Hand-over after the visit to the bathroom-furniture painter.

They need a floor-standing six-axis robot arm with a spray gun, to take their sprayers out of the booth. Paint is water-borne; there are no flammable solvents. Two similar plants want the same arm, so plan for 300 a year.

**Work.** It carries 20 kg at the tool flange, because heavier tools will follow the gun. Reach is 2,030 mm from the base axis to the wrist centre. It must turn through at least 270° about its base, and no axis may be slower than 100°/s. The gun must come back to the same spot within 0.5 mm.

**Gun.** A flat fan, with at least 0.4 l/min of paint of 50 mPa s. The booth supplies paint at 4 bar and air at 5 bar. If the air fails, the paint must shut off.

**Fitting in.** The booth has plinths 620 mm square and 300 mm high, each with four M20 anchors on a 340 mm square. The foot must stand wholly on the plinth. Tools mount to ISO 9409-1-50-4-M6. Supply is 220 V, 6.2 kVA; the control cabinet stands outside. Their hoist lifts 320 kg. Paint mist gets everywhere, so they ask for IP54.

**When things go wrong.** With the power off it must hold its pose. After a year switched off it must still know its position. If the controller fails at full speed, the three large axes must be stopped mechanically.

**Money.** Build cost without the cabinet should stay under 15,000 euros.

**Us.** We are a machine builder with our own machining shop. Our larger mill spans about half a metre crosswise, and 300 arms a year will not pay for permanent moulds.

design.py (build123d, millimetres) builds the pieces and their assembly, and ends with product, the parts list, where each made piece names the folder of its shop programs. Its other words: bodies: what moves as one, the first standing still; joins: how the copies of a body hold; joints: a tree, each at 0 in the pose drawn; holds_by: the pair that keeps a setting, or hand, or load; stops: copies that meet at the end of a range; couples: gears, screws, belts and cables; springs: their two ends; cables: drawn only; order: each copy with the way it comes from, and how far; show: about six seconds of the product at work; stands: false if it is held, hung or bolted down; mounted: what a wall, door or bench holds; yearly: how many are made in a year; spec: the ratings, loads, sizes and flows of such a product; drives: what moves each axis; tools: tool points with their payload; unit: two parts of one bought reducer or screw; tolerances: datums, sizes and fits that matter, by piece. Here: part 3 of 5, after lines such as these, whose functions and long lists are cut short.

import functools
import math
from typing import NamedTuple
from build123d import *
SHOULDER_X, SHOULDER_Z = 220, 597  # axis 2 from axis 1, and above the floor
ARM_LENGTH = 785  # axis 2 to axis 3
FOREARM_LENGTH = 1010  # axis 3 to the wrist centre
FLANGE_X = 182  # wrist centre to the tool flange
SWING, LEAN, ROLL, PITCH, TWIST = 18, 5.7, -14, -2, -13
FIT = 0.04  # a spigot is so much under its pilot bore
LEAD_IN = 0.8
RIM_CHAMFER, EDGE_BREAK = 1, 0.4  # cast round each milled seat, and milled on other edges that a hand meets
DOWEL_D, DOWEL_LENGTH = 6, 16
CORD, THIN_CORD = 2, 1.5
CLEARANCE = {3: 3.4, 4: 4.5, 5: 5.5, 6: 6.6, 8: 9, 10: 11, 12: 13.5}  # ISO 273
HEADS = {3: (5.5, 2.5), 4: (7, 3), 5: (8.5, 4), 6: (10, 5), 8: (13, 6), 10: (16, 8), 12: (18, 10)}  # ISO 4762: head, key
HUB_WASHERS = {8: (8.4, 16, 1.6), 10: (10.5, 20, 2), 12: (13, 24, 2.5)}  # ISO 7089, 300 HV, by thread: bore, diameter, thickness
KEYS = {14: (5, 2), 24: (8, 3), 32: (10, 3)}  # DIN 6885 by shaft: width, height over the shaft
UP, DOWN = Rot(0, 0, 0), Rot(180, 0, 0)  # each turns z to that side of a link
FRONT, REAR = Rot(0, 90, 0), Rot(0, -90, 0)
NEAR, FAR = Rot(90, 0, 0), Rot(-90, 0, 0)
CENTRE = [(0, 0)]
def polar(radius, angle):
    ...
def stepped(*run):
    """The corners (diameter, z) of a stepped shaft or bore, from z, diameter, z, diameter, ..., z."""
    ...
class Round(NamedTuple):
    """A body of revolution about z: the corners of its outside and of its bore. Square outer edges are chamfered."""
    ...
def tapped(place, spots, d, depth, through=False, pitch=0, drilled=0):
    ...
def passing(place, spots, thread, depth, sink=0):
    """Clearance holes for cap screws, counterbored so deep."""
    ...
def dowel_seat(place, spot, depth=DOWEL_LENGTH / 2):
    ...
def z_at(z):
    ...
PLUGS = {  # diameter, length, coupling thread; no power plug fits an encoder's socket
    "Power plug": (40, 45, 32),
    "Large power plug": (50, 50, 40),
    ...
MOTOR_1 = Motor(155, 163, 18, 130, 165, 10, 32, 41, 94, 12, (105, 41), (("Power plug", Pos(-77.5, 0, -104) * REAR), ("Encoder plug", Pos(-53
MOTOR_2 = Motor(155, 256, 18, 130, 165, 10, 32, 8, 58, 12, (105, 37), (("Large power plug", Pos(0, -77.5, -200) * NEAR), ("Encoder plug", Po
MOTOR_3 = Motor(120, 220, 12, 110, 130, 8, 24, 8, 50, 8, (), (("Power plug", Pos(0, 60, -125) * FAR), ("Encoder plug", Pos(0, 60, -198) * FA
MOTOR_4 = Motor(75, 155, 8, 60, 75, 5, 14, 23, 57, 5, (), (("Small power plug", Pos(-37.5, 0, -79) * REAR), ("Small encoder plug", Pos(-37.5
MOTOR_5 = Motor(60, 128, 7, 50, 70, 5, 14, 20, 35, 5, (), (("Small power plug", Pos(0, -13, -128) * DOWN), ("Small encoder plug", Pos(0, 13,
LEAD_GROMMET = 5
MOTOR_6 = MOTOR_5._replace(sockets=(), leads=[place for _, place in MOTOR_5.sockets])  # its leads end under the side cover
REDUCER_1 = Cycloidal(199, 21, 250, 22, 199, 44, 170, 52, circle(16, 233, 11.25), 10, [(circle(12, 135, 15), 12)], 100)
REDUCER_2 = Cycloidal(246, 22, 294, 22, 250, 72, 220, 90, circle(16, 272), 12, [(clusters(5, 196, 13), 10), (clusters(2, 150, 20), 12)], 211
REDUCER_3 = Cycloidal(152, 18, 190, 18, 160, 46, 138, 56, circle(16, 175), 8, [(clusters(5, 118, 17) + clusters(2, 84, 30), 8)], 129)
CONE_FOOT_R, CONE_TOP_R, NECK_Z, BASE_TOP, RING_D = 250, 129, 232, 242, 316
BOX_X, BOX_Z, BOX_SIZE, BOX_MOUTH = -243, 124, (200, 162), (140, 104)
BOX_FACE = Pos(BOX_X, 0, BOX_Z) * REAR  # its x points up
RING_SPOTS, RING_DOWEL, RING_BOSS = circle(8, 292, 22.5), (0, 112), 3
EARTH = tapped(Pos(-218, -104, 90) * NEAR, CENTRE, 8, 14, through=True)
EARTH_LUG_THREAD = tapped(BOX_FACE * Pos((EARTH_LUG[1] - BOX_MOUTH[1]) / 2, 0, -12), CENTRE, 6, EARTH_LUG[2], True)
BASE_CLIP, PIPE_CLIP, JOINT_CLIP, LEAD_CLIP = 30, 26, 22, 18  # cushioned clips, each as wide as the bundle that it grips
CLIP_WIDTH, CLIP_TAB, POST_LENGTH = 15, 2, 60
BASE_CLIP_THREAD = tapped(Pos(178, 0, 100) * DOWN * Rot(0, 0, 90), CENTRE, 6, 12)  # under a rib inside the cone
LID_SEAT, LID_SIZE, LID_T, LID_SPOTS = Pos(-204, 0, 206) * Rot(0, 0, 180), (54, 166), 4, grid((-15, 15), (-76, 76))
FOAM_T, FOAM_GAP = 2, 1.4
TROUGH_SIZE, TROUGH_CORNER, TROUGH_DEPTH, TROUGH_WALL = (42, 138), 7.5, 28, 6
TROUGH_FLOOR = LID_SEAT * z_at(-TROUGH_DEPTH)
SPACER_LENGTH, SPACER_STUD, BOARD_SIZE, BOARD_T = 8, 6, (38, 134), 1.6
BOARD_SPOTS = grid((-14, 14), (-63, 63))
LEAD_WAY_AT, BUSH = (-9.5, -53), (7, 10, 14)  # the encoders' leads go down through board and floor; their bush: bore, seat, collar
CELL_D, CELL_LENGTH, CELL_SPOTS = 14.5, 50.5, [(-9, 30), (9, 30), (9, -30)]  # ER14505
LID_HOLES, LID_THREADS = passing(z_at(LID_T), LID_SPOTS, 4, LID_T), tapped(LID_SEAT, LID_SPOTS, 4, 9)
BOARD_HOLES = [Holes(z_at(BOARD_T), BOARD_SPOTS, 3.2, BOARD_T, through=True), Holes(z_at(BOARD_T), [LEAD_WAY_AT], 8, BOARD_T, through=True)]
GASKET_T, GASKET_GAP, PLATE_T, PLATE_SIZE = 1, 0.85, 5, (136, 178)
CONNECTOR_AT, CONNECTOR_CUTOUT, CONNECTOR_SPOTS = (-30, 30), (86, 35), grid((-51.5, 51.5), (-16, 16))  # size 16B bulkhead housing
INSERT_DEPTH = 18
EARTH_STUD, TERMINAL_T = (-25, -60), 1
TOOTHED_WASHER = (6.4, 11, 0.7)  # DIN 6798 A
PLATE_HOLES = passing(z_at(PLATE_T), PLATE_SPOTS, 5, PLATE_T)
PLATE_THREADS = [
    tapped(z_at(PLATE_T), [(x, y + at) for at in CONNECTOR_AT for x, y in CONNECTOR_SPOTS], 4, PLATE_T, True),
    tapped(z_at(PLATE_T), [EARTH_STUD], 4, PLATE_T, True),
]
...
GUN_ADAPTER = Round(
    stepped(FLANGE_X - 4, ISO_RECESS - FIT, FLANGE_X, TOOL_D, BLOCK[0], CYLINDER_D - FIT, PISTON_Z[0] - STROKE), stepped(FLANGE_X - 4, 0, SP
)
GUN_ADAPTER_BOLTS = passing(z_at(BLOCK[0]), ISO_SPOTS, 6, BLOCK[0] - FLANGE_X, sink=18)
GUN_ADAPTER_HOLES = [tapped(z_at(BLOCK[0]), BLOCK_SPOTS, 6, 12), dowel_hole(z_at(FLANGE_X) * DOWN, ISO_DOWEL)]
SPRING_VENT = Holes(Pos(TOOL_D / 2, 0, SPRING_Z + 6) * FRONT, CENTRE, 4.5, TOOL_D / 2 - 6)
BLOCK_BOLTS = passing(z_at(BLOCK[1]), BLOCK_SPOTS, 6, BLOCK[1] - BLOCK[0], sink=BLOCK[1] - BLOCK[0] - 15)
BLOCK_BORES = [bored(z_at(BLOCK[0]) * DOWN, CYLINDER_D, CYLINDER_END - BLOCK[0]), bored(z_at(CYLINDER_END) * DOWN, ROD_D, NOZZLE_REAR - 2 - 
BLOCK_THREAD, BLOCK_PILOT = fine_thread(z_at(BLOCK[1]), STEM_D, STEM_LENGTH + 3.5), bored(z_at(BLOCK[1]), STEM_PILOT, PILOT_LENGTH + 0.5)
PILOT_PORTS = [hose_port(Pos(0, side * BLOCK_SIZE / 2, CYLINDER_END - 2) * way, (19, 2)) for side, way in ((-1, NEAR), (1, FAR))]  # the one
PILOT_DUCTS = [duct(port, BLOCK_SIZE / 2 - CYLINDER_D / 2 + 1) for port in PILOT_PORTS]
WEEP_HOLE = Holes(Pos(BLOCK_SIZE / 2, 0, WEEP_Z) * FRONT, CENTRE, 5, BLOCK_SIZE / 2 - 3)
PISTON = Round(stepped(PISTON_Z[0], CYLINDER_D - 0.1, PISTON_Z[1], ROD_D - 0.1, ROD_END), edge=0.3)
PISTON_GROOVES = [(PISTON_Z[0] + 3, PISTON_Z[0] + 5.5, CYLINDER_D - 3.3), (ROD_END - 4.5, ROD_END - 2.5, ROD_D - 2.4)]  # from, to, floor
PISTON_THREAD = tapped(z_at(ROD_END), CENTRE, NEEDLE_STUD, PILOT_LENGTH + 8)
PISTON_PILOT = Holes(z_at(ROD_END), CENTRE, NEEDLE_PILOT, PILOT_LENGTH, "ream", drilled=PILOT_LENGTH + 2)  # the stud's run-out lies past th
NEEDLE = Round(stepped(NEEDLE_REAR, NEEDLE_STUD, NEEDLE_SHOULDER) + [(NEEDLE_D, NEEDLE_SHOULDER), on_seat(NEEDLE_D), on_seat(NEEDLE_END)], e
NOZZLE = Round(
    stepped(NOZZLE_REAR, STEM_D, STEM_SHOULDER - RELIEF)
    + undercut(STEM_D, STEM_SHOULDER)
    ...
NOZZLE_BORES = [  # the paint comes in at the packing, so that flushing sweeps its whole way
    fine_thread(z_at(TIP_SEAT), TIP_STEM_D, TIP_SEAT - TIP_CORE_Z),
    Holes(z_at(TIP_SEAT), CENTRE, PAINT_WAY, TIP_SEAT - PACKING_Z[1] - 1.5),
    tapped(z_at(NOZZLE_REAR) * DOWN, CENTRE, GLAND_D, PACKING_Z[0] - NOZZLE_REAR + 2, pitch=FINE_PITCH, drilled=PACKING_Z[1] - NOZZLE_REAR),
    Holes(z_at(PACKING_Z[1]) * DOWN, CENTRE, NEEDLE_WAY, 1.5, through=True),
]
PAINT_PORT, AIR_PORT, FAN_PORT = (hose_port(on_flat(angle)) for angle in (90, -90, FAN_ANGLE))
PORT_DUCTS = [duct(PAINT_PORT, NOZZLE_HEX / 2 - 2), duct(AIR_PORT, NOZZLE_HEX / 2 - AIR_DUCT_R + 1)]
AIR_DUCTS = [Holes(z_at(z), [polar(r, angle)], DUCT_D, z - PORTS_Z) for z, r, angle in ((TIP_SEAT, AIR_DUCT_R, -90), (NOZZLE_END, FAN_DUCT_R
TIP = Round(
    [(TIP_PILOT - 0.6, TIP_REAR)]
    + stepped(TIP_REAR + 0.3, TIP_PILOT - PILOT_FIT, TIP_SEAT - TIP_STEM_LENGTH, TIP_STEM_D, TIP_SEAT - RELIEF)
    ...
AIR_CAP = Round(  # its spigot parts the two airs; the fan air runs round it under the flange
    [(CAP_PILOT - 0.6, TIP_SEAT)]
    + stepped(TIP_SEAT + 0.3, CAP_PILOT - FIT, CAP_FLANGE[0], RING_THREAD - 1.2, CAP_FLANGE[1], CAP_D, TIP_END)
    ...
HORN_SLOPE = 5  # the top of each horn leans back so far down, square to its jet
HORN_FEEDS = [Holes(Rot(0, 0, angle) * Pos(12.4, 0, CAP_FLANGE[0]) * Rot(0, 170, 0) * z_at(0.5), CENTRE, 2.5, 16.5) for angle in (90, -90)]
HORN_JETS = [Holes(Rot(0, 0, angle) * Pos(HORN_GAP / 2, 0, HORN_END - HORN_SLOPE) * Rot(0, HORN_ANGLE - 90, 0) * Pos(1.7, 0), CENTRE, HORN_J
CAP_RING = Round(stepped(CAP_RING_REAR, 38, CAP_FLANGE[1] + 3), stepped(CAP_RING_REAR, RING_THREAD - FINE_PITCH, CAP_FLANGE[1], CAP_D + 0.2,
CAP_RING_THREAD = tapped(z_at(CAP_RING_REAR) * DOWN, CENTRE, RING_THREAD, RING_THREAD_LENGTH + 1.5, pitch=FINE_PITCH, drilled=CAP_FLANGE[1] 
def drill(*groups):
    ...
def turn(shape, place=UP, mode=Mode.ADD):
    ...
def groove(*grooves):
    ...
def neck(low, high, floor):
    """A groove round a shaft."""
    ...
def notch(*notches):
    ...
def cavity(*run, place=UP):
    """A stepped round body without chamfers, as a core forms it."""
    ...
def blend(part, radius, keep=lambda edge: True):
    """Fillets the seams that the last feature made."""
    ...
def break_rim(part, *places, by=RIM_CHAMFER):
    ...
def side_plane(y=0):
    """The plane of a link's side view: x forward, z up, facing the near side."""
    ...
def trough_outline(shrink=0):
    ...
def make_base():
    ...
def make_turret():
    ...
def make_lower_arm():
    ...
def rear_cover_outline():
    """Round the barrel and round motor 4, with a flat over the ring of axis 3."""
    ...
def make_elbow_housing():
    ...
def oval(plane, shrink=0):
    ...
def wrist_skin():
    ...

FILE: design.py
@functools.cache
def wrist_room():
    """The core of the motor room, running out through both windows and the flange."""
    x, length, height = WRIST_WINDOW
    with BuildPart() as room:
        with Locations((-178, 0, 0)):
            Box(128, 2 * CHEEK_IN - 6, 100)
        fillet(room.edges(), 26)
        with BuildSketch(side_plane()):
            with Locations((x, 0)):
                RectangleRounded(length, height, 8)
        extrude(amount=CHEEK_OUT + 30, both=True)
        cavity(WRIST_REAR - 30, TUBE_BORE, x, place=FRONT)
    return room.part


def make_wrist_body():
    with BuildPart() as wrist:
        add(wrist_skin())
        add(wrist_room(), mode=Mode.SUBTRACT)
        drill(*WRIST_NEAR_HOLES, *WRIST_FAR_HOLES, *WRIST_REAR_HOLES, WRIST_ZERO)
    return wrist.part


def oval_shell(height, shrink=0):
    """The outside of an oval cover on z = 0; shrunk by the wall, its inside. The deep one slopes to a flat crown."""
    with BuildPart() as shell:
        extrude(oval(Plane.XY, shrink), 14 if height > 40 else height - shrink, taper=2)
        if height > 40:
            extrude(shell.faces().sort_by(Axis.Z)[-1], height - 14 - shrink, taper=35)
            fillet(shell.edges().filter_by_position(Axis.Z, 13.9, 14.1), 24)
        fillet(shell.edges().group_by(Axis.Z)[-1], (22 if height > 40 else 13) - shrink)
    return shell.part


@functools.cache
def cover_casting(height):
    with BuildPart() as hollow:
        add(oval_shell(height, OVAL_WALL))
        with Locations(OVAL_SPOTS):
            Cone(7.5, 9, height, align=(Align.CENTER, Align.CENTER, Align.MIN), mode=Mode.SUBTRACT)
    with BuildPart() as cover:
        add(oval_shell(height))
        add(hollow.part, mode=Mode.SUBTRACT)
    return cover.part


def make_oval_cover(height):
    with BuildPart() as cover:
        add(cover_casting(height))
        break_rim(cover, DOWN, by=EDGE_BREAK)
        drill(oval_bolts(height))
    return cover.part


def make_belt_cover():
    return make_oval_cover(BELT_COVER_H)


def make_side_cover():
    return make_oval_cover(SIDE_COVER_H)


@functools.cache
def head_skin():
    with BuildPart() as skin:
        turn(Round(stepped(HEAD_REAR, 2 * HEAD_R, HEAD_FRONT), edge=0), FRONT)
        fillet(skin.edges().sort_by(Axis.X)[0], 32)
        with BuildPart() as hub:
            turn(Round(stepped(-HEAD_SIDE, 2 * HEAD_HUB_R, HEAD_SIDE), edge=0), NEAR)
            fillet(hub.edges().filter_by(GeomType.CIRCLE), 16)
        blend(skin, 8)
        break_rim(skin, HEAD_FACE)
    return skin.part


@functools.cache
def head_room():
    """The core round motor 6 and inside the hub, running out through the front and the trunnion's seat."""
    with BuildPart() as room:
        turn(Round(stepped(HEAD_REAR + HEAD_WALL, 2 * (HEAD_R - HEAD_WALL), HEAD_FRONT - 22), edge=0), FRONT)
        fillet(room.edges().sort_by(Axis.X)[0], 32 - HEAD_WALL)
        for side in (HEAD_NEAR, HEAD_FAR):
            turn(Round([(80, -HEAD_HUB_WALL), (112, 0)], edge=0), side, Mode.SUBTRACT)
        with BuildPart() as hub:
            turn(Round(stepped(HEAD_HUB_WALL - HEAD_SIDE, 2 * (HEAD_HUB_R - HEAD_WALL), HEAD_SIDE - HEAD_HUB_WALL), edge=0), NEAR)
            fillet(hub.edges().filter_by(GeomType.CIRCLE), 12)
        cavity(0, HEAD_PILOT - 6, HEAD_FRONT + 40, place=FRONT)
        cavity(0, TRUNNION_PILOT - 6, HEAD_SIDE + 30, place=FAR)
    return room.part


def make_head():
    with BuildPart() as head:
        add(head_skin())
        add(head_room(), mode=Mode.SUBTRACT)
        drill(HEAD_RECESS, HEAD_NEAR_BORE, HEAD_SPOT_FACE, HEAD_BOLTS, *HEAD_FAR_HOLES, *HEAD_FRONT_HOLES)
        notch(HEAD_ZERO)
    return head.part


# ================================================================ turned pieces
def make_turned(shape, *holes, grooves=()):
    with BuildPart() as piece:
        revolve(shape.section(), Axis.Z)
        drill(*holes)
        groove(*grooves)
    return piece.part


def keyway(shaft, z0, z1, mode=Mode.SUBTRACT):
    """A hub's keyway toward +x; added to a shaft, the key that it is sold with."""
    width, height = KEYS[shaft]
    with Locations((0, 0, z0)):
        if mode == Mode.ADD:
            Box(shaft / 2 + height, width - 0.02, z1 - z0, align=(Align.MIN, Align.CENTER, Align.MIN))
        else:
            Box(shaft / 2 + height + 0.3, width, z1 - z0, align=(Align.MIN, Align.CENTER, Align.MIN), mode=mode)


def cut_teeth(gear):
    """Cuts involute teeth of 20 degrees into the blank, with a tooth on +x."""
    pitch_r, pressure = gear.module * gear.teeth / 2, math.radians(20)
    base_r, root_r, out_r = pitch_r * math.cos(pressure), pitch_r - 1.25 * gear.module, gear.tip / 2 + 0.2
    involute = lambda r: math.tan(a := math.acos(min(base_r / r, 1))) - a
    half_gap = lambda r: math.degrees((math.pi * gear.module + 2 * gear.backlash) / (4 * pitch_r) - involute(pitch_r) + involute(r))
    start = max(base_r, root_r)
    radii = [start + (out_r - start) * f for f in (0, 0.15, 0.4, 0.7, 1)]
    flank = [polar(r, half_gap(r)) for r in radii]
    root = [polar(root_r, half_gap(start))] if root_r < start else []
    with BuildSketch(Plane.XY.offset(gear.z0 - 0.01), mode=Mode.PRIVATE) as gaps:
        with BuildSketch(mode=Mode.PRIVATE) as gap:
            with BuildLine():
                Spline(*flank)
                Spline(*flipped(flank))
                Polyline(flank[0], *root, *flipped(root), flipped(flank)[0])
                Line(flank[-1], flipped(flank)[-1])
            make_face()
        with PolarLocations(0, gear.teeth, 180 / gear.teeth):
            add(gap.sketch)
    extrude(gaps.sketch, gear.z1 - gear.z0 + 0.02, dir=(0, 0, 1), mode=Mode.SUBTRACT)


def make_gear(blank, teeth, shaft=0, *holes):
    with BuildPart() as gear:
        revolve(blank.section(), Axis.Z)
        drill(*holes)
        if shaft:
            keyway(shaft, blank.outside[0][1], blank.outside[-1][1])
        cut_teeth(teeth)
    return gear.part


def ring_lug():
    """The stop pin meets it three degrees past either end of the range."""
    angle, inner, top = STOP_LUG
    with BuildPart() as lug:
        with BuildSketch(Plane.XY.offset(CARRIER_1_Z + 1)) as plan:
            Circle(RING_D / 2 - 2)
            Circle(inner, mode=Mode.SUBTRACT)
            Polygon((0, 0), polar(RING_D, 90 - angle), polar(RING_D, 90 + angle), align=None, mode=Mode.INTERSECT)
            fillet(plan.vertices().filter_by(lambda v: math.hypot(v.X, v.Y) < inner + 1), 3)
        extrude(amount=top - CARRIER_1_Z - 1, taper=2)
    return lug.part


def make_axis_1_ring():
    with BuildPart() as ring:
        revolve(RING.section(), Axis.Z)
        add(ring_lug())
        drill(RING_BOLTS, RING_CARRIER_BOLTS, *RING_DOWEL_HOLES, RING_DRAIN)
        notch(RING_ZERO)
    return ring.part


def make_stop_pin():
    floor, width = STOP_GROOVE
    with BuildPart() as pin:
        revolve(STOP_PIN.section(), Axis.Z)
        neck(STOP_SCREW_Z - width / 2, STOP_SCREW_Z + width / 2, floor)
        drill(STOP_PIN_THREAD)
    return pin.part


def make_cable_pipe():
    return make_turned(PIPE)

def make_centre_gear():
    return make_gear(CENTRE_GEAR, CENTRE_TEETH, 0, CENTRE_BOLTS, CENTRE_WINDOWS)


def make_pinion_1():
    return make_gear(PINION_1, PINION_1_TEETH, MOTOR_1.shaft)


def make_wheel_4():
    return make_gear(WHEEL_4, WHEEL_4_TEETH, 0, WHEEL_4_WAYS)


def make_pinion_4():
    return make_gear(PINION_4, PINION_4_TEETH, MOTOR_4.shaft)


def make_adapter_ring():
    return make_turned(ADAPTER, ADAPTER_BOLTS, ADAPTER_THREADS)


def make_seal_ring():
    return make_turned(SEAL_RING, SEAL_RING_BOLTS)


def make_drive_shaft():
    with BuildPart() as shaft:
        revolve(DRIVE_SHAFT.section(), Axis.Z)
        neck(BEARING_4_Z - SNAP_GROOVE, BEARING_4_Z, SHAFT_GROOVE_D)
        drill(DRIVE_SHAFT_BOLTS)
    return shaft.part


def make_cable_sleeve():
    return make_turned(SLEEVE)


def make_trunnion():
    with BuildPart() as trunnion:
        revolve(TRUNNION.section(), Axis.Z)
        neck(BEARING_5_Y - SNAP_5_GROOVE, BEARING_5_Y, TRUNNION_GROOVE_D)
        drill(TRUNNION_BOLTS)
    return trunnion.part


def make_motor_flange():
    return make_turned(MOTOR_FLANGE, *MOTOR_FLANGE_HOLES, grooves=[MOTOR_6_GROOVE])


def make_reducer_cap():
    return make_turned(REDUCER_CAP, REDUCER_CAP_BOLTS)


def make_tool_flange():
    return make_turned(TOOL_FLANGE, TOOL_FLANGE_BOLTS, *TOOL_FLANGE_HOLES, TOOL_ZERO)


def make_pulley():
    width, depth = PULLEY_GROOVE
    with BuildPart() as pulley:
        revolve(PULLEY.section(), Axis.Z)
        keyway(MOTOR_5.shaft, 0, PULLEY_LENGTH)
        with BuildSketch(Plane.XY.offset(PULLEY_FLANGE)):
            with PolarLocations(PULLEY_D / 2 - depth + 2.5, PULLEY_TEETH):
                SlotOverall(5, width)
        extrude(amount=PULLEY_LENGTH, mode=Mode.SUBTRACT)
    return pulley.part


# ================================================================ milled and laser-cut pieces
def rear_cover_plateau():
    """The raised seat of the gland and of motor 4."""
    with BuildSketch() as plateau:
        Circle(27)
        with Locations(MOTOR_4_AT):
            RectangleRounded(MOTOR_4.frame, MOTOR_4.frame, 10)
        with Locations(Rot(0, 0, MOTOR_4_ANGLE)):
            Rectangle(70, 54, align=(Align.MIN, Align.CENTER))
        corners = plateau.vertices().filter_by(lambda v: 45 < math.hypot(v.X, v.Y) < 64)
        fillet(corners, 11)
    return plateau.sketch


def rear_cover_casting(stock=0):
    with BuildPart() as casting:
        extrude(rear_cover_outline(), COVER_T, dir=(0, 0, -1), taper=2)
        extrude(rear_cover_plateau().moved(z_at(-COVER_T)), stock - MOTOR_4_X - COVER_T, dir=(0, 0, -1), taper=2)
    return casting.part


def make_rear_cover():
    with BuildPart() as cover:
        add(rear_cover_casting())
        turn(Round(stepped(0, COVER_PILOT - FIT, COVER_BOSS_END), edge=0))
        chamfer(cover.edges().group_by(Axis.Z)[-1], LEAD_IN)
        drill(COVER_BOLTS, *COVER_OUTER_HOLES, *COVER_INNER_HOLES)
        groove(MOTOR_4_GROOVE)
    return cover.part


def connector_plate_outline():
    with BuildSketch() as outline:
        RectangleRounded(*PLATE_SIZE, 14)
        with Locations([(0, y) for y in CONNECTOR_AT]):
            RectangleRounded(*CONNECTOR_CUTOUT, 3, mode=Mode.SUBTRACT)
        with Locations(PLATE_HOLES.spots):
            Circle(PLATE_HOLES.d / 2, mode=Mode.SUBTRACT)
    return outline.sketch


def make_connector_plate():
    with BuildPart() as plate:
        extrude(connector_plate_outline(), PLATE_T)
        drill(*PLATE_THREADS)
    return plate.part


def gasket_outline():
    with BuildSketch() as outline:
        RectangleRounded(*PLATE_SIZE, 14)
        RectangleRounded(*BOX_MOUTH[::-1], 10, mode=Mode.SUBTRACT)
        with Locations(PLATE_HOLES.spots):
            Circle(PLATE_HOLES.d / 2, mode=Mode.SUBTRACT)
    return outline.sketch


def make_plate_gasket():
    with BuildPart() as gasket:
        extrude(gasket_outline(), GASKET_T)
    return gasket.part


def lid_outline():
    with BuildSketch() as outline:
        RectangleRounded(*LID_SIZE, 8)
        with Locations(LID_SPOTS):
            Circle(LID_HOLES.d / 2, mode=Mode.SUBTRACT)
    return outline.sketch


def make_battery_lid():
    with BuildPart() as lid:
        extrude(lid_outline(), LID_T)
    return lid.part


def lid_gasket_outline():
    with BuildSketch() as outline:
        add(lid_outline())
        add(trough_outline(), mode=Mode.SUBTRACT)
    return outline.sketch


def make_lid_gasket():
    with BuildPart() as gasket:
        extrude(lid_gasket_outline(), FOAM_T)
    return gasket.part


def motor_plate_outline():
    """Its slots let motor 5 slide to tension the belt."""
    with BuildSketch() as outline:
        RectangleRounded(*MOTOR_PLATE, 14)
        Circle(MOTOR_5.pilot / 2 + 0.15, mode=Mode.SUBTRACT)
        with Locations(MOTOR_PLATE_SPOTS):
            SlotCenterToCenter(5, CLEARANCE[5], mode=Mode.SUBTRACT)
    return outline.sketch


def make_motor_plate():
    with BuildPart() as plate:
        extrude(motor_plate_outline(), MOTOR_PLATE_T)
        drill(MOTOR_PLATE_THREADS)
    return plate.part


def make_battery_board():
    with BuildPart() as board:
        with BuildSketch():
            RectangleRounded(*BOARD_SIZE, 3)
        extrude(amount=BOARD_T)
        drill(*BOARD_HOLES)
    return board.part


# ================================================================ spray gun
def make_gun_adapter():
    return make_turned(GUN_ADAPTER, GUN_ADAPTER_BOLTS, *GUN_ADAPTER_HOLES, SPRING_VENT)


def gun_block_outline():
    with BuildSketch(Plane.XY.offset(BLOCK[0])) as outline:
        Rectangle(BLOCK_SIZE, BLOCK_SIZE)
        chamfer(outline.vertices(), BLOCK_CORNER)
    return outline.sketch


def make_gun_block():
    with BuildPart() as block:
        with Locations(z_at(BLOCK[0])):
            Box(BLOCK_SIZE, BLOCK_SIZE, BLOCK[1] - BLOCK[0], align=(Align.CENTER, Align.CENTER, Align.MIN))
        chamfer(block.edges().group_by(Axis.Z)[-1], BLOCK_TAPER)
        extrude(gun_block_outline(), BLOCK[1] - BLOCK[0], mode=Mode.INTERSECT)
        drill(BLOCK_BOLTS, *BLOCK_BORES, BLOCK_THREAD, BLOCK_PILOT, *PILOT_PORTS, *PILOT_DUCTS, WEEP_HOLE)
    return block.part


def nozzle_hexagon():
    with BuildSketch(Plane.XY.offset(NOZZLE_REAR)) as hexagon:
        RegularPolygon(NOZZLE_HEX / 2, 6, major_radius=False)
    return hexagon.sketch


def make_nozzle():
    with BuildPart() as nozzle:
        revolve(NOZZLE.section(), Axis.Z)
        extrude(nozzle_hexagon(), NOZZLE_END - NOZZLE_REAR, mode=Mode.INTERSECT)
        drill(*NOZZLE_BORES, PAINT_PORT, AIR_PORT, FAN_PORT, *PORT_DUCTS, *AIR_DUCTS)
    return nozzle.part


def make_nozzle_tip():
    with BuildPart() as tip:
        revolve(TIP.section(), Axis.Z)
        with Locations([(0, side * (TIP_FLATS / 2 + 5), TIP_FLATS_Z) for side in (-1, 1)]):
            Box(TIP_D, 10, TIP_END - TIP_FLATS_Z, align=(Align.CENTER, Align.CENTER, Align.MIN), mode=Mode.SUBTRACT)
    return tip.part


def make_air_cap():
    with BuildPart() as cap:
        revolve(AIR_CAP.section(), Axis.Z)
        with Locations(z_at(TIP_END)):
            Box(2 * CAP_D, HORN_GAP, HORN_END - TIP_END, align=(Align.CENTER, Align.CENTER, Align.MIN), mode=Mode.SUBTRACT)
        with BuildSketch(Plane.YZ):
            with Locations((0, HORN_END)):
                Trapezoid(HORN_GAP + 2 * HORN_SLOPE * math.tan(math.radians(HORN_ANGLE)), HORN_SLOPE, 90 + HORN_ANGLE, align=(Align.CENTER, Align.MAX))
        extrude(amount=CAP_D, both=True, mode=Mode.SUBTRACT)
        drill(*HORN_FEEDS, *HORN_JETS)
    return cap.part


def make_cap_ring():
    return make_turned(CAP_RING, CAP_RING_THREAD)


def make_piston():
    with BuildPart() as piston:
        revolve(PISTON.section(), Axis.Z)
        for sizes in PISTON_GROOVES:
            neck(*sizes)
        drill(PISTON_THREAD, PISTON_PILOT)
    return piston.part


def make_needle():
    return make_turned(NEEDLE)


def make_needle_spring():
    length = PISTON_Z[0] - SPRING_Z
    return make_turned(Round(stepped(0, SPRING_D, length), stepped(0, SPRING_D - 2 * SPRING_WIRE, length), 0))


# ================================================================ bought units
@functools.cache
def make_o_ring(bore, cord=CORD):
    with BuildPart() as ring:
        Torus((bore + cord) / 2, cord / 2)
    return ring.part


def rotor_sizes(motor):
    """Diameter of the rotor, its two ends, and the diameter of its journals."""
    return round(0.56 * motor.frame), -round(0.68 * motor.length), -motor.flange - 8, motor.shaft + 6


def make_motor_case(motor):
    d, rear, front, journal = rotor_sizes(motor)
    half, notch = motor.frame / 2, motor.spots[0][0] - HEADS[motor.bolt][0] / 2 - 1.5
    with BuildPart() as case:
        with BuildSketch() as body:
            Rectangle(motor.frame, motor.frame)
            with PolarLocations(0, 4):
                with Locations((notch, notch)):
                    RectangleRounded(half, half, 0.06 * motor.frame, align=Align.MIN, mode=Mode.SUBTRACT)
                with Locations([(half, side * 0.72 * notch) for side in (-1, 1)]):
                    Rectangle(0.03 * motor.frame, 0.04 * motor.frame, mode=Mode.SUBTRACT)
        extrude(amount=-motor.length)
        with BuildSketch():
            RectangleRounded(motor.frame, motor.frame, 0.04 * motor.frame)
        extrude(amount=-motor.flange)
        turn(Round(stepped(-1, motor.pilot - FIT, 3)))
        if motor.cap:
            turn(Round(stepped(-motor.length - motor.cap[1], motor.cap[0], -motor.length + 2), edge=1))
        for plug, place in motor.sockets:
            d_plug, length, thread = PLUGS[plug]
            turn(Round(stepped(-3, thread + 2, 0, thread, length / 2), edge=0), place)
        for place in motor.leads:
            turn(Round(stepped(-1, 11, LEAD_GROMMET)), place)
        turn(Round(stepped(rear - 21, journal + 0.1, rear - 1, d + 1.2, front + 1, journal + 0.1, 4), edge=0), mode=Mode.SUBTRACT)
        drill(motor.holes)
    return case.part


def make_motor_rotor(motor):
    d, rear, front, journal = rotor_sizes(motor)
    with BuildPart() as rotor:
        turn(Round(stepped(rear - 20, journal, rear, d, front, journal, motor.shoulder, motor.shaft - 0.01, motor.shaft_end)))
        keyway(motor.shaft, motor.shoulder + 1.5, motor.shaft_end - 1.5, Mode.ADD)
        drill(motor.end_hole)
    return rotor.part


def make_plug(name):
    d, length, thread = PLUGS[name]
    return make_turned(Round(stepped(0, d, length), stepped(0, thread, length / 2 + 2, 0, length), 0.8))


def make_cycloidal_case(unit):
    ring = (unit.carrier + unit.spigot) / 2
    outside = stepped(-unit.spigot_length, unit.spigot - FIT, 0, unit.flange, unit.flange_thickness, unit.body, unit.body_end)
    with BuildPart() as case:
        turn(Round(outside, stepped(-unit.spigot_length, unit.carrier + 0.1, 0, ring + 0.5, unit.flange_thickness, unit.carrier + 0.1, unit.body_end), LEAD_IN))
        drill(unit.case_holes)
        groove(unit.case_groove)
    return case.part


def make_cycloidal_carrier(unit, bore, pinion=0, dowel=None):
    """With its cycloid discs; with a pinion, also the three spur gears on the crankshafts."""
    ring, rear = (unit.carrier + unit.spigot) / 2, 2 - unit.spigot_length
    with BuildPart() as carrier:
        turn(Round(stepped(rear, unit.carrier - FIT, 0.2, ring, unit.flange_thickness - 0.2, unit.carrier - FIT, unit.face), stepped(rear, bore, unit.face), LEAD_IN))
        if pinion:
            spur = 0.2 * unit.carrier + 6
            with Locations(z_at(unit.face)):
                with PolarLocations((pinion + spur) / 2 + 0.5, 3, 90):
                    Cylinder(spur / 2 + 2, 36, mode=Mode.SUBTRACT)
                    with Locations(z_at(-9)):
                        Cylinder(spur / 2, 10)
                    with Locations(z_at(-11)):
                        Cylinder(spur / 6, 18)
        drill(*unit.output_holes, *([dowel_seat(z_at(unit.face), dowel)] if dowel else []))
        groove(unit.carrier_groove)
    return carrier.part


def make_input_gear(unit, motor, motor_z, hub, pinion, grip):
    """The reducer's input gear, keyed on the motor's shaft and drawn to its shoulder by a screw of that grip."""
    start, end = motor_z + motor.shoulder, motor_z + motor.shaft_end
    bore = stepped(start, motor.shaft, end + 1, CLEARANCE[motor.end_screw], end + grip, HEADS[motor.end_screw][0] + 1, unit.face - 2)
    with BuildPart() as gear:
        turn(Round(stepped(start, hub, end + 5, pinion, unit.face - 2), bore))
        keyway(motor.shaft, start, end + 1)
    return gear.part


def make_reducer_1_input():
    top = CENTRE_TEETH.z0
    return make_turned(Round(stepped(TURRET_Z - 10, 64, top - 18, 104, top, CENTRE_PILOT - FIT, top + 4), stepped(TURRET_Z - 10, 54, top + 4)), CENTRE_THREADS)


def make_reducer_4_case():
    rear, front = CASE_4[0] - CASE_4_SPIGOT, CASE_4[1] + CASE_4_SPIGOT
    outside = stepped(rear, CASE_4_PILOT - FIT, CASE_4[0], BARREL_D, CASE_4[1], CASE_4_PILOT - FIT, front)
    inside = stepped(rear, OUTPUT_4_D + 0.1, CASE_4[0] + 22, 138, CASE_4[1] - 4, OUTPUT_4_D + 0.1, front)
    with BuildPart() as case:
        turn(Round(outside, inside, LEAD_IN))
        drill(passing(z_at(CASE_4[1]), REDUCER_4_SPOTS, 6, CASE_4[1] - CASE_4[0]))
        groove(*CASE_4_GROOVES)
    return case.part


def make_reducer_4_output():
    outside = stepped(CASE_4[0] + 5, OUTPUT_4_D, CASE_4[0] + 22.2, 137.5, CASE_4[1] - 4.2, OUTPUT_4_D, OUTPUT_4_FACE)
    inside = stepped(CASE_4[0] + 5, 112, SLEEVE_SEAT[0] - 3, SLEEVE_SEAT_D, SLEEVE_SEAT[1], 47, OUTPUT_4_FACE - 5, TUBE_SPIGOT, OUTPUT_4_FACE)
    return make_turned(Round(outside, inside, LEAD_IN), *OUTPUT_4_HOLES)


def make_reducer_4_input():
    outside = stepped(INPUT_4_FACE - 3, INPUT_4_PILOT - FIT, INPUT_4_FACE, 84, INPUT_4_FACE + 14, 64, 170, 111, 190, 64, 216)
    return make_turned(Round(outside, stepped(INPUT_4_FACE - 3, 44, 216)), INPUT_4_THREADS)


def make_reducer_5_case():
    inner = CHEEK_IN - CHEEK_OUT
    return make_turned(Round(stepped(inner, WAVE_BODY - FIT, 0, WAVE_FLANGE, 10, 76, 18), stepped(inner, OUTPUT_5_D + 0.1, -17, 72, -9, OUTPUT_5_D + 0.1, 13, 20.1, 18)), CASE_5_BOLTS)


def make_reducer_5_output():
    face = -OUTPUT_5_Y - CHEEK_OUT
    outside = stepped(face - 8, OUTPUT_5_PILOT - FIT, face, OUTPUT_5_D - FIT, -16.8, 71.5, -9.2, OUTPUT_5_D - FIT, 9)
    return make_turned(Round(outside, stepped(face - 8, 0, -8, 60, 9)), OUTPUT_5_THREADS)


def make_reducer_5_input():
    with BuildPart() as shaft:
        turn(Round(stepped(-6, 20, 0, 59, 9, 20, MOTOR_5.shoulder, MOTOR_5.shaft - 0.01, MOTOR_5.shaft_end)))
        keyway(MOTOR_5.shaft, MOTOR_5.shoulder + 1.5, MOTOR_5.shaft_end - 1.5, Mode.ADD)
        drill(MOTOR_5.end_hole)
    return shaft.part


def make_reducer_6_case():
    outside = stepped(CASE_6[0] - 4, CASE_6_PILOT - FIT, CASE_6[0], WAVE_FLANGE, CASE_6[1], WAVE_BODY - FIT, CAP_END + 2)
    inside = stepped(CASE_6[0] - 4, 60.1, CASE_6[1] + 2, 81, CAP_END - 5, OUTPUT_6_D + 0.1, CAP_END + 2)
    return make_turned(Round(outside, inside), passing(z_at(CASE_6[1]), REDUCER_6_SPOTS, 5, CASE_6[1] - CASE_6[0]), grooves=[CASE_6_GROOVE])


def make_reducer_6_output():
    outside = stepped(CASE_6[0] - 3, 60, CASE_6[1] + 2.2, 80.5, CAP_END - 5.2, OUTPUT_6_D - FIT, OUTPUT_6_FACE)
    return make_turned(Round(outside, stepped(CASE_6[0] - 3, 57, CAP_END - 8, 21, OUTPUT_6_FACE)), OUTPUT_6_THREADS, grooves=[OUTPUT_6_GROOVE])


def make_wave_generator():
    start = MOTOR_6.shoulder
    with BuildPart() as generator:
        turn(Round(stepped(start, 28, start + 9, 56, start + PULLEY_LENGTH), stepped(start, MOTOR_6.shaft, start + PULLEY_LENGTH)))
        keyway(MOTOR_6.shaft, start, start + PULLEY_LENGTH)
    return generator.part


def make_bearing_ring(size, outer):
    bore, d, width = size
    middle = (bore + d) / 2 - 1.5 + 0.1 * outer
    race = stepped(0, middle, 0.3 * width - 0.02 * outer, middle + 4, 0.7 * width + 0.02 * outer, middle, width)
    with BuildPart() as ring:
        turn(Round(stepped(0, d, width), stepped(0, bore, width), 0.6))
        turn(Round(race, edge=0), mode=Mode.SUBTRACT if outer else Mode.INTERSECT)
    return ring.part


def make_shaft_seal(size):
    """A radial shaft seal, its lip drawn into the shaft."""
    shaft, d, width = size
    lip = [(shaft + 1, 0), (shaft + 1, 0.4 * width), (shaft - 0.5, 0.7 * width), (shaft + 1, width)]
    with BuildPart() as seal:
        turn(Round(stepped(0, d, width), lip, 0.6))
        turn(Round(stepped(2, d - 4, width), stepped(2, shaft + 4, width), 0), mode=Mode.SUBTRACT)
    return seal.part


def make_belt():
    with BuildPart() as belt:
        with BuildSketch():
            SlotCenterToCenter(OVAL_SPAN, PULLEY_D + 2 * BELT_BACK)
            SlotCenterToCenter(OVAL_SPAN, PULLEY_D, mode=Mode.SUBTRACT)
            with GridLocations(BELT_PITCH, PULLEY_D - 1, OVAL_SPAN // BELT_PITCH - 5, 2):
                Circle(1.5)
        extrude(amount=BELT_WIDTH)
    return belt.part


def make_connector():
    """A bulkhead housing with its insert and two locking levers."""
    with BuildPart() as connector:
        with BuildSketch():
            RectangleRounded(113, 43, 4)
        extrude(amount=5)
        with BuildSketch():
            RectangleRounded(93, 41, 4)
        extrude(amount=29)
        with BuildSketch(Plane.XY.offset(29)):
            RectangleRounded(84, 33, 2)
        extrude(amount=-29 - INSERT_DEPTH)
        with BuildSketch(Plane.XY.offset(29)):
            with GridLocations(7.5, 7, 10, 4):
                Circle(1.6)
        extrude(amount=-10, mode=Mode.SUBTRACT)
        for side in (-1, 1):
            with BuildSketch(Plane.XZ) as lever:
                Polygon(*[(side * x, z) for x, z in ((28, 11), (42, 11), (62, 32), (66, 43), (44, 53), (14, 50), (14, 41), (30, 38))][::side], align=None)
                fillet(lever.vertices(), 3)
            cheek = connector.pending_faces.pop()
            for y in (-22.5, 20.5):
                extrude(cheek.moved(Pos(0, y, 0)), 2, dir=(0, 1, 0))
            with Locations((side * 67, 0, 42)):
                Box(14, 45, 4)
        drill(CONNECTOR_HOLES)
    return connector.part


def make_spacer(d, flats, length, stud):
    with BuildPart() as spacer:
        with BuildSketch():
            RegularPolygon(flats / 2, 6, major_radius=False)
        extrude(amount=length)
        turn(Round(stepped(-stud, d, 1), edge=0.3))
        drill(tapped(z_at(length), CENTRE, d, 2 * d))
    return spacer.part


def make_ring_terminal(stud):
    with BuildPart() as terminal:
        with BuildSketch():
            Circle(0.75 * stud + 1)
            Rectangle(12, 4.5, align=(Align.MIN, Align.CENTER))
            Circle(stud / 2 + 0.2, mode=Mode.SUBTRACT)
        extrude(amount=TERMINAL_T)
        turn(Round(stepped(7, 4.8, 16), edge=0), z_at(2.6) * FRONT)
    return terminal.part


def make_cell_holder():
    with BuildPart() as holder:
        Box(CELL_D + 2.5, CELL_LENGTH + 6, 13, align=(Align.CENTER, Align.CENTER, Align.MIN))
        with Locations(z_at(CELL_D / 2 + 1.5) * NEAR):
            Cylinder(CELL_D / 2, CELL_LENGTH, mode=Mode.SUBTRACT)
    return holder.part


def make_cell():
    return make_turned(Round(stepped(-CELL_LENGTH / 2, CELL_D, CELL_LENGTH / 2 - 1.5, 5, CELL_LENGTH / 2)))


def make_gland():
    with BuildPart() as gland:
        with BuildSketch():
            RegularPolygon(18, 6, major_radius=False)
        extrude(amount=7)
        with BuildSketch(Plane.XY.offset(12)):
            RegularPolygon(18, 6, major_radius=False)
        extrude(amount=13)
        turn(Round(stepped(-10, 32, 25) + [(35, 25), (29, 33)], edge=0))
        turn(Round(stepped(-10, 22, 33), edge=0), mode=Mode.SUBTRACT)
    return gland.part


def make_cable_entry():
    with BuildPart() as entry:
        with BuildSketch():
            RectangleRounded(*ENTRY_SIZE[:2], 6)
            Circle(JOINT_CLIP / 2, mode=Mode.SUBTRACT)
        extrude(amount=ENTRY_SIZE[2])
        drill(ENTRY_BOLTS)
    return entry.part


def clip_eye(bundle):
    """The middle of a clip's eye, from its screw; the cables run along x."""
    return Pos(0, bundle / 2 + 12, bundle / 2 + 3)

def make_clip(bundle):
    eye = clip_eye(bundle)
    with BuildPart() as clip:
        with Locations((0, -CLIP_WIDTH / 2)):
            Box(CLIP_WIDTH, eye.position.Y + CLIP_WIDTH / 2, CLIP_TAB, align=(Align.CENTER, Align.MIN, Align.MIN))
        turn(Round(stepped(-CLIP_WIDTH / 2 - 1, bundle + 5.5, CLIP_WIDTH / 2 + 1), stepped(-CLIP_WIDTH / 2 - 1, bundle, CLIP_WIDTH / 2 + 1), 1), eye * FRONT)
        drill(passing(z_at(CLIP_TAB), CENTRE, 6, CLIP_TAB))
    return clip.part


def make_buffer(buffer):
    return make_turned(Round(stepped(-buffer.thread, buffer.thread, 0, buffer.d, buffer.height), edge=0.8))


def make_snap_ring(bore, thickness=SNAP_T, width=SNAP_WIDTH):
    with BuildPart() as ring:
        with BuildSketch():
            Circle(bore / 2 + width)
            Circle(bore / 2, mode=Mode.SUBTRACT)
            Rectangle(bore, 5, align=(Align.MIN, Align.CENTER), mode=Mode.SUBTRACT)
        extrude(amount=thickness)
    return ring.part


def make_bush():
    bore, seat, collar = BUSH
    return make_turned(Round(stepped(-TROUGH_WALL - 2, seat + 0.3, 0, collar, 2), stepped(-TROUGH_WALL - 2, bore, 2)))


def make_set_screw(d, length):
    with BuildPart() as screw:
        turn(Round(stepped(-length, d, 0), edge=0.6))
        with BuildSketch():
            RegularPolygon(d / 4, 6, major_radius=False)
        extrude(amount=-0.6 * d, mode=Mode.SUBTRACT)
    return screw.part


def make_coupling():
    """A plug in its in-line socket, along z."""
    end = COUPLING_LENGTH / 2
    return make_turned(Round([(10, -end), *stepped(6 - end, LEAD_CLIP, end - 6), (10, end)], edge=0))


def make_packing_screw():
    with BuildPart() as screw:
        turn(Round(stepped(-GLAND_LENGTH, GLAND_D, 0)))
        with BuildSketch():
            RegularPolygon(2, 6, major_radius=False)
        extrude(amount=-GLAND_LENGTH, mode=Mode.SUBTRACT)
    return screw.part


@functools.cache
def make_screw(d, length, head=None):
    head_d, height, key = head or (HEADS[d][0], d, HEADS[d][1])
    with BuildPart() as screw:
        turn(Round(stepped(-length, d, 0, head_d, height), edge=min(0.1 * d, 0.6)))
        with BuildSketch(Plane.XY.offset(height)):
            RegularPolygon(key / 2, 6, major_radius=False)
        extrude(amount=-0.55 * d, mode=Mode.SUBTRACT)
    return screw.part


def make_ring(bore, d, height):
    return make_turned(Round(stepped(0, d, height), stepped(0, bore, height), 0))


# ================================================================ frames of the links and of the drives
TURRET = Rot(0, 0, SWING)
ARM = TURRET * Pos(SHOULDER_X, 0, SHOULDER_Z) * Rot(0, LEAN, 0)
ELBOW = ARM * z_at(ARM_LENGTH) * Rot(0, -LEAN, 0)
AXIS_4 = ELBOW * BARREL
FOREARM = AXIS_4 * Rot(0, 0, ROLL)
WRIST = FOREARM * z_at(FOREARM_LENGTH) * REAR
HEAD = WRIST * Rot(0, PITCH, 0)
AXIS_6 = HEAD * FRONT
TOOL = AXIS_6 * Rot(0, 0, TWIST)
WORLD = Pos(0, 0, 0)

PLATE = BOX_FACE * z_at(GASKET_GAP)
BOARD, LID = TROUGH_FLOOR * z_at(SPACER_LENGTH), LID_SEAT * z_at(FOAM_GAP)
HOLDERS = [BOARD * Pos(x, y, BOARD_T) for x, y in CELL_SPOTS]
TERMINAL = PLATE * Pos(*EARTH_STUD) * DOWN
BONDS = [EARTH_LUG_THREAD.place * z_at(k * TERMINAL_T) * Rot(0, 0, angle) for k, angle in enumerate((-22, 22))] + [ARM * ARM_EARTH_THREAD.place]
BOND_WASHERS = [place * z_at(TERMINAL_T) for place in BONDS[1:]]
CONNECTORS = [PLATE * Pos(0, y, PLATE_T) for y in CONNECTOR_AT]
DRIVE_1, DRIVE_2, DRIVE_3 = TURRET * MOTOR_1_FACE * DOWN, TURRET * Pos(SHOULDER_X, MOTOR_2_Y, SHOULDER_Z) * NEAR, ELBOW * Pos(0, MOTOR_3_Y, 0) * NEAR
DRIVE_4, DRIVE_5, DRIVE_6 = AXIS_4 * Pos(*MOTOR_4_AT, MOTOR_4_X), WRIST * NEAR_CHEEK * Pos(-OVAL_SPAN, 0), AXIS_6 * z_at(MOTOR_6_Z) * Rot(0, 0, 90)
DRIVES = [(DRIVE_1, MOTOR_1), (DRIVE_2, MOTOR_2), (DRIVE_3, MOTOR_3), (DRIVE_4, MOTOR_4), (DRIVE_5, MOTOR_5), (DRIVE_6, MOTOR_6)]
ROTOR_1, ROTOR_4 = DRIVE_1 * Rot(0, 0, 180 / PINION_1_TEETH.teeth), DRIVE_4 * Rot(0, 0, MOTOR_4_ANGLE + 180 / PINION_4_TEETH.teeth)  # teeth in mesh
SHAFT_4 = AXIS_4 * Rot(0, 0, MOTOR_4_ANGLE)
CASE_2, CASE_3, CASE_5 = TURRET * SEAT_2, ELBOW * SEAT_3, WRIST * NEAR_CHEEK
CARRIER_2, CARRIER_3 = ARM * Pos(0, SEAT_2_Y, 0) * NEAR, ARM * Pos(0, SEAT_3_Y, ARM_LENGTH) * NEAR
OUTPUT_5, TRUNNION_AT = HEAD * NEAR_CHEEK, HEAD * FAR
SIDE_COVER = WRIST * FAR_CHEEK  # both oval covers are bedded in liquid gasket, which is not drawn
POST, BASE_CLIP_AT, PIPE_CLIP_AT = TURRET * LEAD_POST_THREAD.place, BASE_CLIP_THREAD.place, TURRET * PIPE_CLIP_THREAD.place
JOINT_CLIPS = [TURRET * thread.place for thread in SHOULDER_CLIP_THREADS] + [ELBOW * thread.place for thread in ELBOW_CLIP_THREADS]
COUPLING_SEATS = [SIDE_COVER * Pos(x, y, CLIP_TAB) * Rot(0, 0, 180 * (y < 0)) for x, y in COUPLING_SPOTS]
LEAD_CLIPS = [POST * z_at(POST_LENGTH) * Rot(0, 0, 90)] + [seat * DOWN for seat in COUPLING_SEATS]  # those of the couplings hang into the window
COUPLINGS = [clip * clip_eye(LEAD_CLIP) * FRONT for clip in LEAD_CLIPS[1:]]
STOP_PIN_AT = TURRET * Pos(0, -STOP_PIN_R)
STOP_SCREW_AT = STOP_PIN_AT * z_at(STOP_SCREW_Z) * NEAR * z_at(STOP_GROOVE[0] / 2 + STOP_SCREW_LENGTH)
SHOULDER_BUFFERS, ELBOW_BUFFERS = [ARM * SHOULDER_LUG_FACES[0], TURRET * SPUR_SEAT], [ARM * face for face in ELBOW_LUG_FACES]
INPUT_2_GRIP, INPUT_3_GRIP = 26, 21
WASHERS = {12: (13.5, 44, 4), 5: (5.5, 18, 2)}  # DIN 440
PULLEY_END = MOTOR_5.shoulder + PULLEY_LENGTH
END_WASHERS = [ROTOR_4 * z_at(PINION_4_TEETH.z1), DRIVE_5 * z_at(PULLEY_END), CASE_5 * z_at(PULLEY_END), DRIVE_6 * z_at(PULLEY_END)]
GREASE_PORTS = [TURRET * p.place for p in TURRET_PORTS] + [ARM * hub.port.place for hub in HUBS] + [ELBOW * p.place for p in ELBOW_PORTS] + [RING_DRAIN.place]
DOWELS = [
    frame * Pos(*spot, -DOWEL_LENGTH / 2)
    for frame, spot in (
        (z_at(BASE_TOP), RING_DOWEL),
        (CARRIER_2 * z_at(REDUCER_2.face), HUBS[0].dowel),
        (CARRIER_3 * z_at(REDUCER_3.face), HUBS[1].dowel),
        (AXIS_4 * z_at(COVER_DOWEL_DEPTH - DOWEL_LENGTH / 2), COVER_DOWEL),
        (FOREARM * z_at(OUTPUT_4_FACE), TUBE_REAR_DOWEL),
        (WRIST * WRIST_FACE, TUBE_FRONT_DOWEL),
        (TOOL * z_at(FLANGE_X), ISO_DOWEL),
        (TURRET_UNDER * z_at(REDUCER_1.face), CARRIER_1_DOWEL),
    )
]
O_RINGS = {  # the groove of each
    "Case 1 O-ring": REDUCER_1.case_groove.on(TURRET * TURRET_UNDER),
    "Carrier 1 O-ring": REDUCER_1.carrier_groove.on(TURRET_UNDER),
    "Motor 1 O-ring": MOTOR_1_GROOVE.on(TURRET),
    "Case 2 O-ring": REDUCER_2.case_groove.on(CASE_2),
    "Carrier 2 O-ring": REDUCER_2.carrier_groove.on(CARRIER_2),
    "Motor 2 O-ring": MOTOR_2_GROOVE.on(TURRET),
    "Case 3 O-ring": REDUCER_3.case_groove.on(CASE_3),
    "Carrier 3 O-ring": REDUCER_3.carrier_groove.on(CARRIER_3),
    "Motor 3 O-ring": MOTOR_3_GROOVE.on(ELBOW),
    "Adapter O-ring": ELBOW_FRONT_GROOVE.on(ELBOW),
    "Case 4 O-ring": CASE_4_GROOVES[0].on(AXIS_4),
    "Seal ring O-ring": CASE_4_GROOVES[1].on(AXIS_4),
    "Rear cover O-ring": ELBOW_REAR_GROOVES[0].on(ELBOW),
    "Pinion way O-ring": ELBOW_REAR_GROOVES[1].on(ELBOW),
    "Motor 4 O-ring": MOTOR_4_GROOVE.on(AXIS_4),
    "Motor 6 O-ring": MOTOR_6_GROOVE.on(AXIS_6),
    "Case 6 O-ring": CASE_6_GROOVE.on(AXIS_6),
    "Output 6 O-ring": OUTPUT_6_GROOVE.on(TOOL),
    "Tip O-ring": TIP_GROOVE.on(TOOL),
}
PISTON_RINGS = [(24.5, CORD), (7.5, THIN_CORD)]  # bore and cord, in the piston's two grooves


def seats(frame, *groups):
    return [frame * seat for holes in groups for seat in holes.seats()]


# The hubs' holes lie inside the grease seal: anaerobic flange sealant round them is not drawn
HUB_SEATS = {d: seats(ARM, bolts) for hub in HUBS for bolts, (_, d) in zip(hub.bolts, hub.reducer.output_bolts)}  # by thread
ON_WASHERS = {d: [seat * z_at(HUB_WASHERS[d][2]) for seat in places] for d, places in HUB_SEATS.items()}
SCREWS = {  # name: body, thread, length, seats of the heads; ISO 4762, 12.9; on the moving links all are set with thread lock
    "Plate screw": ("base", 5, 14, seats(PLATE, PLATE_HOLES)),
    "Connector screw": ("base", 4, 10, [s for frame in CONNECTORS for s in seats(frame, CONNECTOR_HOLES)]),
    "Board screw": ("base", 3, 6, seats(BOARD, BOARD_HOLES[0])),
    "Lid screw": ("base", 4, 12, seats(LID, LID_HOLES)),
    "Earth screw": ("base", 8, 12, EARTH.seats()),
    "Terminal screw": ("base", 4, 6, [TERMINAL * z_at(TERMINAL_T)]),
    "Base bond screw": ("base", 6, 12, [BOND_WASHERS[0] * z_at(TOOTHED_WASHER[2])]),
    "Arm bond screw": ("lower arm", 6, 12, [BOND_WASHERS[1] * z_at(TOOTHED_WASHER[2])]),
    "Ring screw": ("base", 10, 30, RING_BOLTS.seats()),
    "Carrier 1 screw": ("base", 12, 45, RING_CARRIER_BOLTS.seats()),
    "Case 1 screw": ("turret", 10, 35, seats(TURRET * TURRET_UNDER, REDUCER_1.case_holes)),
    "Centre gear screw": ("centre gear", 6, 25, seats(TURRET, CENTRE_BOLTS)),
    "Pinion 1 screw, thread lock": ("rotor 1", 12, 25, [ROTOR_1 * z_at(PINION_1_TEETH.z1 + WASHERS[12][2])]),
    "Motor 1 screw": ("turret", 10, 35, seats(DRIVE_1, MOTOR_1.holes)),
    "Case 2 screw": ("turret", 12, 45, seats(CASE_2, REDUCER_2.case_holes)),
    "Motor 2 screw": ("turret", 10, 35, seats(DRIVE_2, MOTOR_2.holes)),
    "Input 2 screw, thread lock": ("rotor 2", 12, 45, [DRIVE_2 * z_at(MOTOR_2.shaft_end + INPUT_2_GRIP)]),
    "Shoulder outer screw": ("lower arm", 10, 45, ON_WASHERS[10]),
    "Shoulder inner screw": ("lower arm", 12, 50, ON_WASHERS[12]),
    "Elbow screw": ("lower arm", 8, 35, ON_WASHERS[8]),
    "Entry screw": ("lower arm", 4, 25, [s for place in WINDOWS for s in seats(ARM * place, ENTRY_BOLTS)]),
    "Base clip screw": ("base", 6, 12, [BASE_CLIP_AT * z_at(CLIP_TAB)]),
    "Pipe clip screw": ("turret", 6, 12, [PIPE_CLIP_AT * z_at(CLIP_TAB)]),
    "Lead clip screw": ("turret", 6, 12, [LEAD_CLIPS[0] * z_at(CLIP_TAB)]),
    "Shoulder clip screw": ("turret", 6, 12, [clip * z_at(CLIP_TAB) for clip in JOINT_CLIPS[:3]]),
    "Elbow clip screw": ("elbow", 6, 12, [clip * z_at(CLIP_TAB) for clip in JOINT_CLIPS[3:]]),
    "Coupling clip screw": ("forearm", 6, 12, COUPLING_SEATS),
    "Case 3 screw": ("elbow", 8, 35, seats(CASE_3, REDUCER_3.case_holes)),
    "Motor 3 screw": ("elbow", 8, 25, seats(DRIVE_3, MOTOR_3.holes)),
    "Input 3 screw, thread lock": ("rotor 3", 8, 35, [DRIVE_3 * z_at(MOTOR_3.shaft_end + INPUT_3_GRIP)]),
    "Adapter screw": ("elbow", 6, 25, seats(AXIS_4, ADAPTER_BOLTS)),
    "Case 4 screw": ("elbow", 6, 90, seats(AXIS_4, SEAL_RING_BOLTS)),
    "Drive shaft screw": ("shaft 4", 5, 16, seats(SHAFT_4, DRIVE_SHAFT_BOLTS)),
    "Rear cover screw": ("elbow", 5, 16, seats(AXIS_4, COVER_BOLTS)),
    "Motor 4 screw": ("elbow", 5, 16, seats(DRIVE_4, MOTOR_4.holes)),
    "Pinion 4 screw, thread lock": ("rotor 4", 5, 12, [END_WASHERS[0] * z_at(WASHERS[5][2])]),
    "Tube screw": ("forearm", 6, 25, seats(FOREARM, TUBE_REAR_BOLTS)),
    "Wrist screw": ("forearm", 8, 35, seats(FOREARM, TUBE_FRONT_BOLTS)),
    "Motor 5 screw": ("forearm", 5, 12, seats(DRIVE_5, MOTOR_5.holes)),
    "Motor plate screw": ("forearm", 5, 16, [DRIVE_5 * Pos(x, y, MOTOR_PLATE_T) for x, y in MOTOR_PLATE_SPOTS]),
    "Motor pulley screw, thread lock": ("rotor 5", 5, 12, [END_WASHERS[1] * z_at(WASHERS[5][2])]),
    "Input pulley screw, thread lock": ("input 5", 5, 12, [END_WASHERS[2] * z_at(WASHERS[5][2])]),
    "Case 5 screw": ("forearm", 5, 20, seats(CASE_5, CASE_5_BOLTS)),
    "Belt cover screw": ("forearm", 4, 12, seats(CASE_5, oval_bolts(BELT_COVER_H))),
    "Side cover screw": ("forearm", 4, 12, seats(SIDE_COVER, oval_bolts(SIDE_COVER_H))),
    "Head screw": ("head", 6, 25, seats(HEAD, HEAD_BOLTS)),
    "Trunnion screw": ("head", 4, 30, seats(TRUNNION_AT, TRUNNION_BOLTS)),
    "Motor 6 screw": ("head", 5, 16, seats(DRIVE_6, MOTOR_6.holes)),
    "Case 6 screw": ("head", 5, 70, seats(AXIS_6, REDUCER_CAP_BOLTS)),
    "Wave generator screw, thread lock": ("rotor 6", 5, 12, [END_WASHERS[3] * z_at(WASHERS[5][2])]),
    "Flange screw": ("tool", 5, 12, seats(TOOL, TOOL_FLANGE_BOLTS)),
    "Gun adapter screw": ("tool", 6, 25, seats(TOOL, GUN_ADAPTER_BOLTS)),
    "Gun block screw": ("tool", 6, 25, seats(TOOL, BLOCK_BOLTS)),
}


def screws(name):
    body, d, length, places = SCREWS[name]
    return [place * make_screw(d, length) for place in places]


def o_ring(name):
    g = O_RINGS[name]
    return g.place * z_at(g.cord / 2 - g.depth) * make_o_ring(g.bore, g.cord)


def piston_ring(k):
    return TOOL * z_at(sum(PISTON_GROOVES[k][:2]) / 2) * make_o_ring(*PISTON_RINGS[k])


def hub_washers(d):
    washer = make_ring(*HUB_WASHERS[d])
    return [place * washer for place in HUB_SEATS[d]]


def plugs(name):
    plug = make_plug(name)
    return [frame * place * plug for frame, motor in DRIVES for kind, place in motor.sockets if kind == name]


if __name__ == "__main__":
    connector, spacer, pulley = make_connector(), make_spacer(3, 5.5, SPACER_LENGTH, SPACER_STUD), make_pulley()
    cable_entry, coupling, holder, cell = make_cable_entry(), make_coupling(), make_cell_holder(), make_cell()
    shoulder_buffer, elbow_buffer = make_buffer(BUFFER_2), make_buffer(BUFFER_3)
    joint_clip, lead_clip = make_clip(JOINT_CLIP), make_clip(LEAD_CLIP)
    bond_terminal, toothed_washer = make_ring_terminal(6), make_ring(*TOOTHED_WASHER)
    grease_plug, end_washer = make_set_screw(10, 8), make_ring(*WASHERS[5])
    dowel = make_turned(Round(stepped(0, DOWEL_D, DOWEL_LENGTH)))
    assembly = Compound(
        children=[
            WORLD * make_base(),  # Base-1
            BOX_FACE * make_plate_gasket(),  # Plate gasket-1
            PLATE * make_connector_plate(),  # Connector plate-1
            CONNECTORS[0] * connector,  # Power connector-1
            CONNECTORS[1] * connector,  # Signal connector-1
            TERMINAL * make_ring_terminal(4),  # Earth terminal-1
            *[place * bond_terminal for place in BONDS],  # Bond terminal
            *[place * toothed_washer for place in BOND_WASHERS],  # Toothed washer
            TROUGH_FLOOR * Pos(*LEAD_WAY_AT) * make_bush(),  # Lead bush-1
            *[TROUGH_FLOOR * Pos(x, y) * spacer for x, y in BOARD_SPOTS],  # Spacer
            BOARD * make_battery_board(),  # Battery board-1
            *[place * holder for place in HOLDERS],  # Cell holder
            *[place * z_at(CELL_D / 2 + 1.5) * NEAR * cell for place in HOLDERS],  # Backup cell
            LID_SEAT * make_lid_gasket(),  # Lid gasket-1
            LID * make_battery_lid(),  # Battery lid-1
            WORLD * make_axis_1_ring(),  # Axis 1 ring-1
            STOP_PIN_AT * make_stop_pin(),  # Stop pin-1
            STOP_PIN_AT * z_at(STOP_PIN_ENDS[0]) * make_ring(*STOP_SLEEVE),  # Stop sleeve-1
            STOP_SCREW_AT * make_set_screw(STOP_SCREW_THREAD.d, STOP_SCREW_LENGTH),  # Stop pin screw, thread lock-1
            WORLD * make_cable_pipe(),  # Cable pipe-1
            TURRET_UNDER * make_cycloidal_carrier(REDUCER_1, 65, dowel=CARRIER_1_DOWEL),  # Reducer 1 carrier-1
            TURRET * TURRET_UNDER * make_cycloidal_case(REDUCER_1),  # Reducer 1 case-1
            TURRET * make_reducer_1_input(),  # Reducer 1 input-1
            TURRET * make_centre_gear(),  # Centre gear-1
            TURRET * z_at(BEARING_1_Z) * make_bearing_ring(BEARING_1, False),  # Centre bearing inner ring-1
            TURRET * z_at(BEARING_1_Z) * make_bearing_ring(BEARING_1, True),  # Centre bearing outer ring-1
            TURRET * z_at(SEAL_1_Z + SEAL_1[2]) * DOWN * make_shaft_seal(SEAL_1),  # Pipe seal-1
            TURRET * make_turret(),  # Turret-1
            DRIVE_1 * make_motor_case(MOTOR_1),  # Motor 1-1
            ROTOR_1 * make_motor_rotor(MOTOR_1),  # Motor 1 rotor-1
            ROTOR_1 * make_pinion_1(),  # Pinion 1-1
            ROTOR_1 * z_at(PINION_1_TEETH.z1) * make_ring(*WASHERS[12]),  # Pinion washer-1
            CASE_2 * make_cycloidal_case(REDUCER_2),  # Reducer 2 case-1
            CARRIER_2 * make_cycloidal_carrier(REDUCER_2, 47, 30, HUBS[0].dowel),  # Reducer 2 carrier-1
            CASE_2 * make_input_gear(REDUCER_2, MOTOR_2, SEAT_2_Y - MOTOR_2_Y, 46, 30, INPUT_2_GRIP),  # Reducer 2 input gear-1
            DRIVE_2 * make_motor_case(MOTOR_2),  # Motor 2-1
            DRIVE_2 * make_motor_rotor(MOTOR_2),  # Motor 2 rotor-1
            ARM * make_lower_arm(),  # Lower arm-1
            *[place * shoulder_buffer for place in SHOULDER_BUFFERS],  # Shoulder buffer
            *[place * elbow_buffer for place in ELBOW_BUFFERS],  # Stop buffer
            CARRIER_3 * make_cycloidal_carrier(REDUCER_3, 26, 24, HUBS[1].dowel),  # Reducer 3 carrier-1
            CASE_3 * make_cycloidal_case(REDUCER_3),  # Reducer 3 case-1
            CASE_3 * make_input_gear(REDUCER_3, MOTOR_3, SEAT_3_Y - MOTOR_3_Y, 36, 24, INPUT_3_GRIP),  # Reducer 3 input gear-1
            ELBOW * make_elbow_housing(),  # Elbow housing-1
            DRIVE_3 * make_motor_case(MOTOR_3),  # Motor 3-1
            DRIVE_3 * make_motor_rotor(MOTOR_3),  # Motor 3 rotor-1
            AXIS_4 * make_rear_cover(),  # Rear cover-1
            AXIS_4 * z_at(MOTOR_4_X) * DOWN * make_gland(),  # Cable gland-1
            AXIS_4 * z_at(SEAL_4_REAR_Z) * make_shaft_seal(SEAL_4_REAR),  # Sleeve seal-1
            AXIS_4 * z_at(BEARING_4_Z) * make_bearing_ring(BEARING_4, False),  # Shaft bearing inner ring-1
            AXIS_4 * z_at(BEARING_4_Z) * make_bearing_ring(BEARING_4, True),  # Shaft bearing outer ring-1
            AXIS_4 * z_at(BEARING_4_END) * make_snap_ring(BORE_GROOVE_D - 2 * SNAP_WIDTH),  # Bore snap ring-1
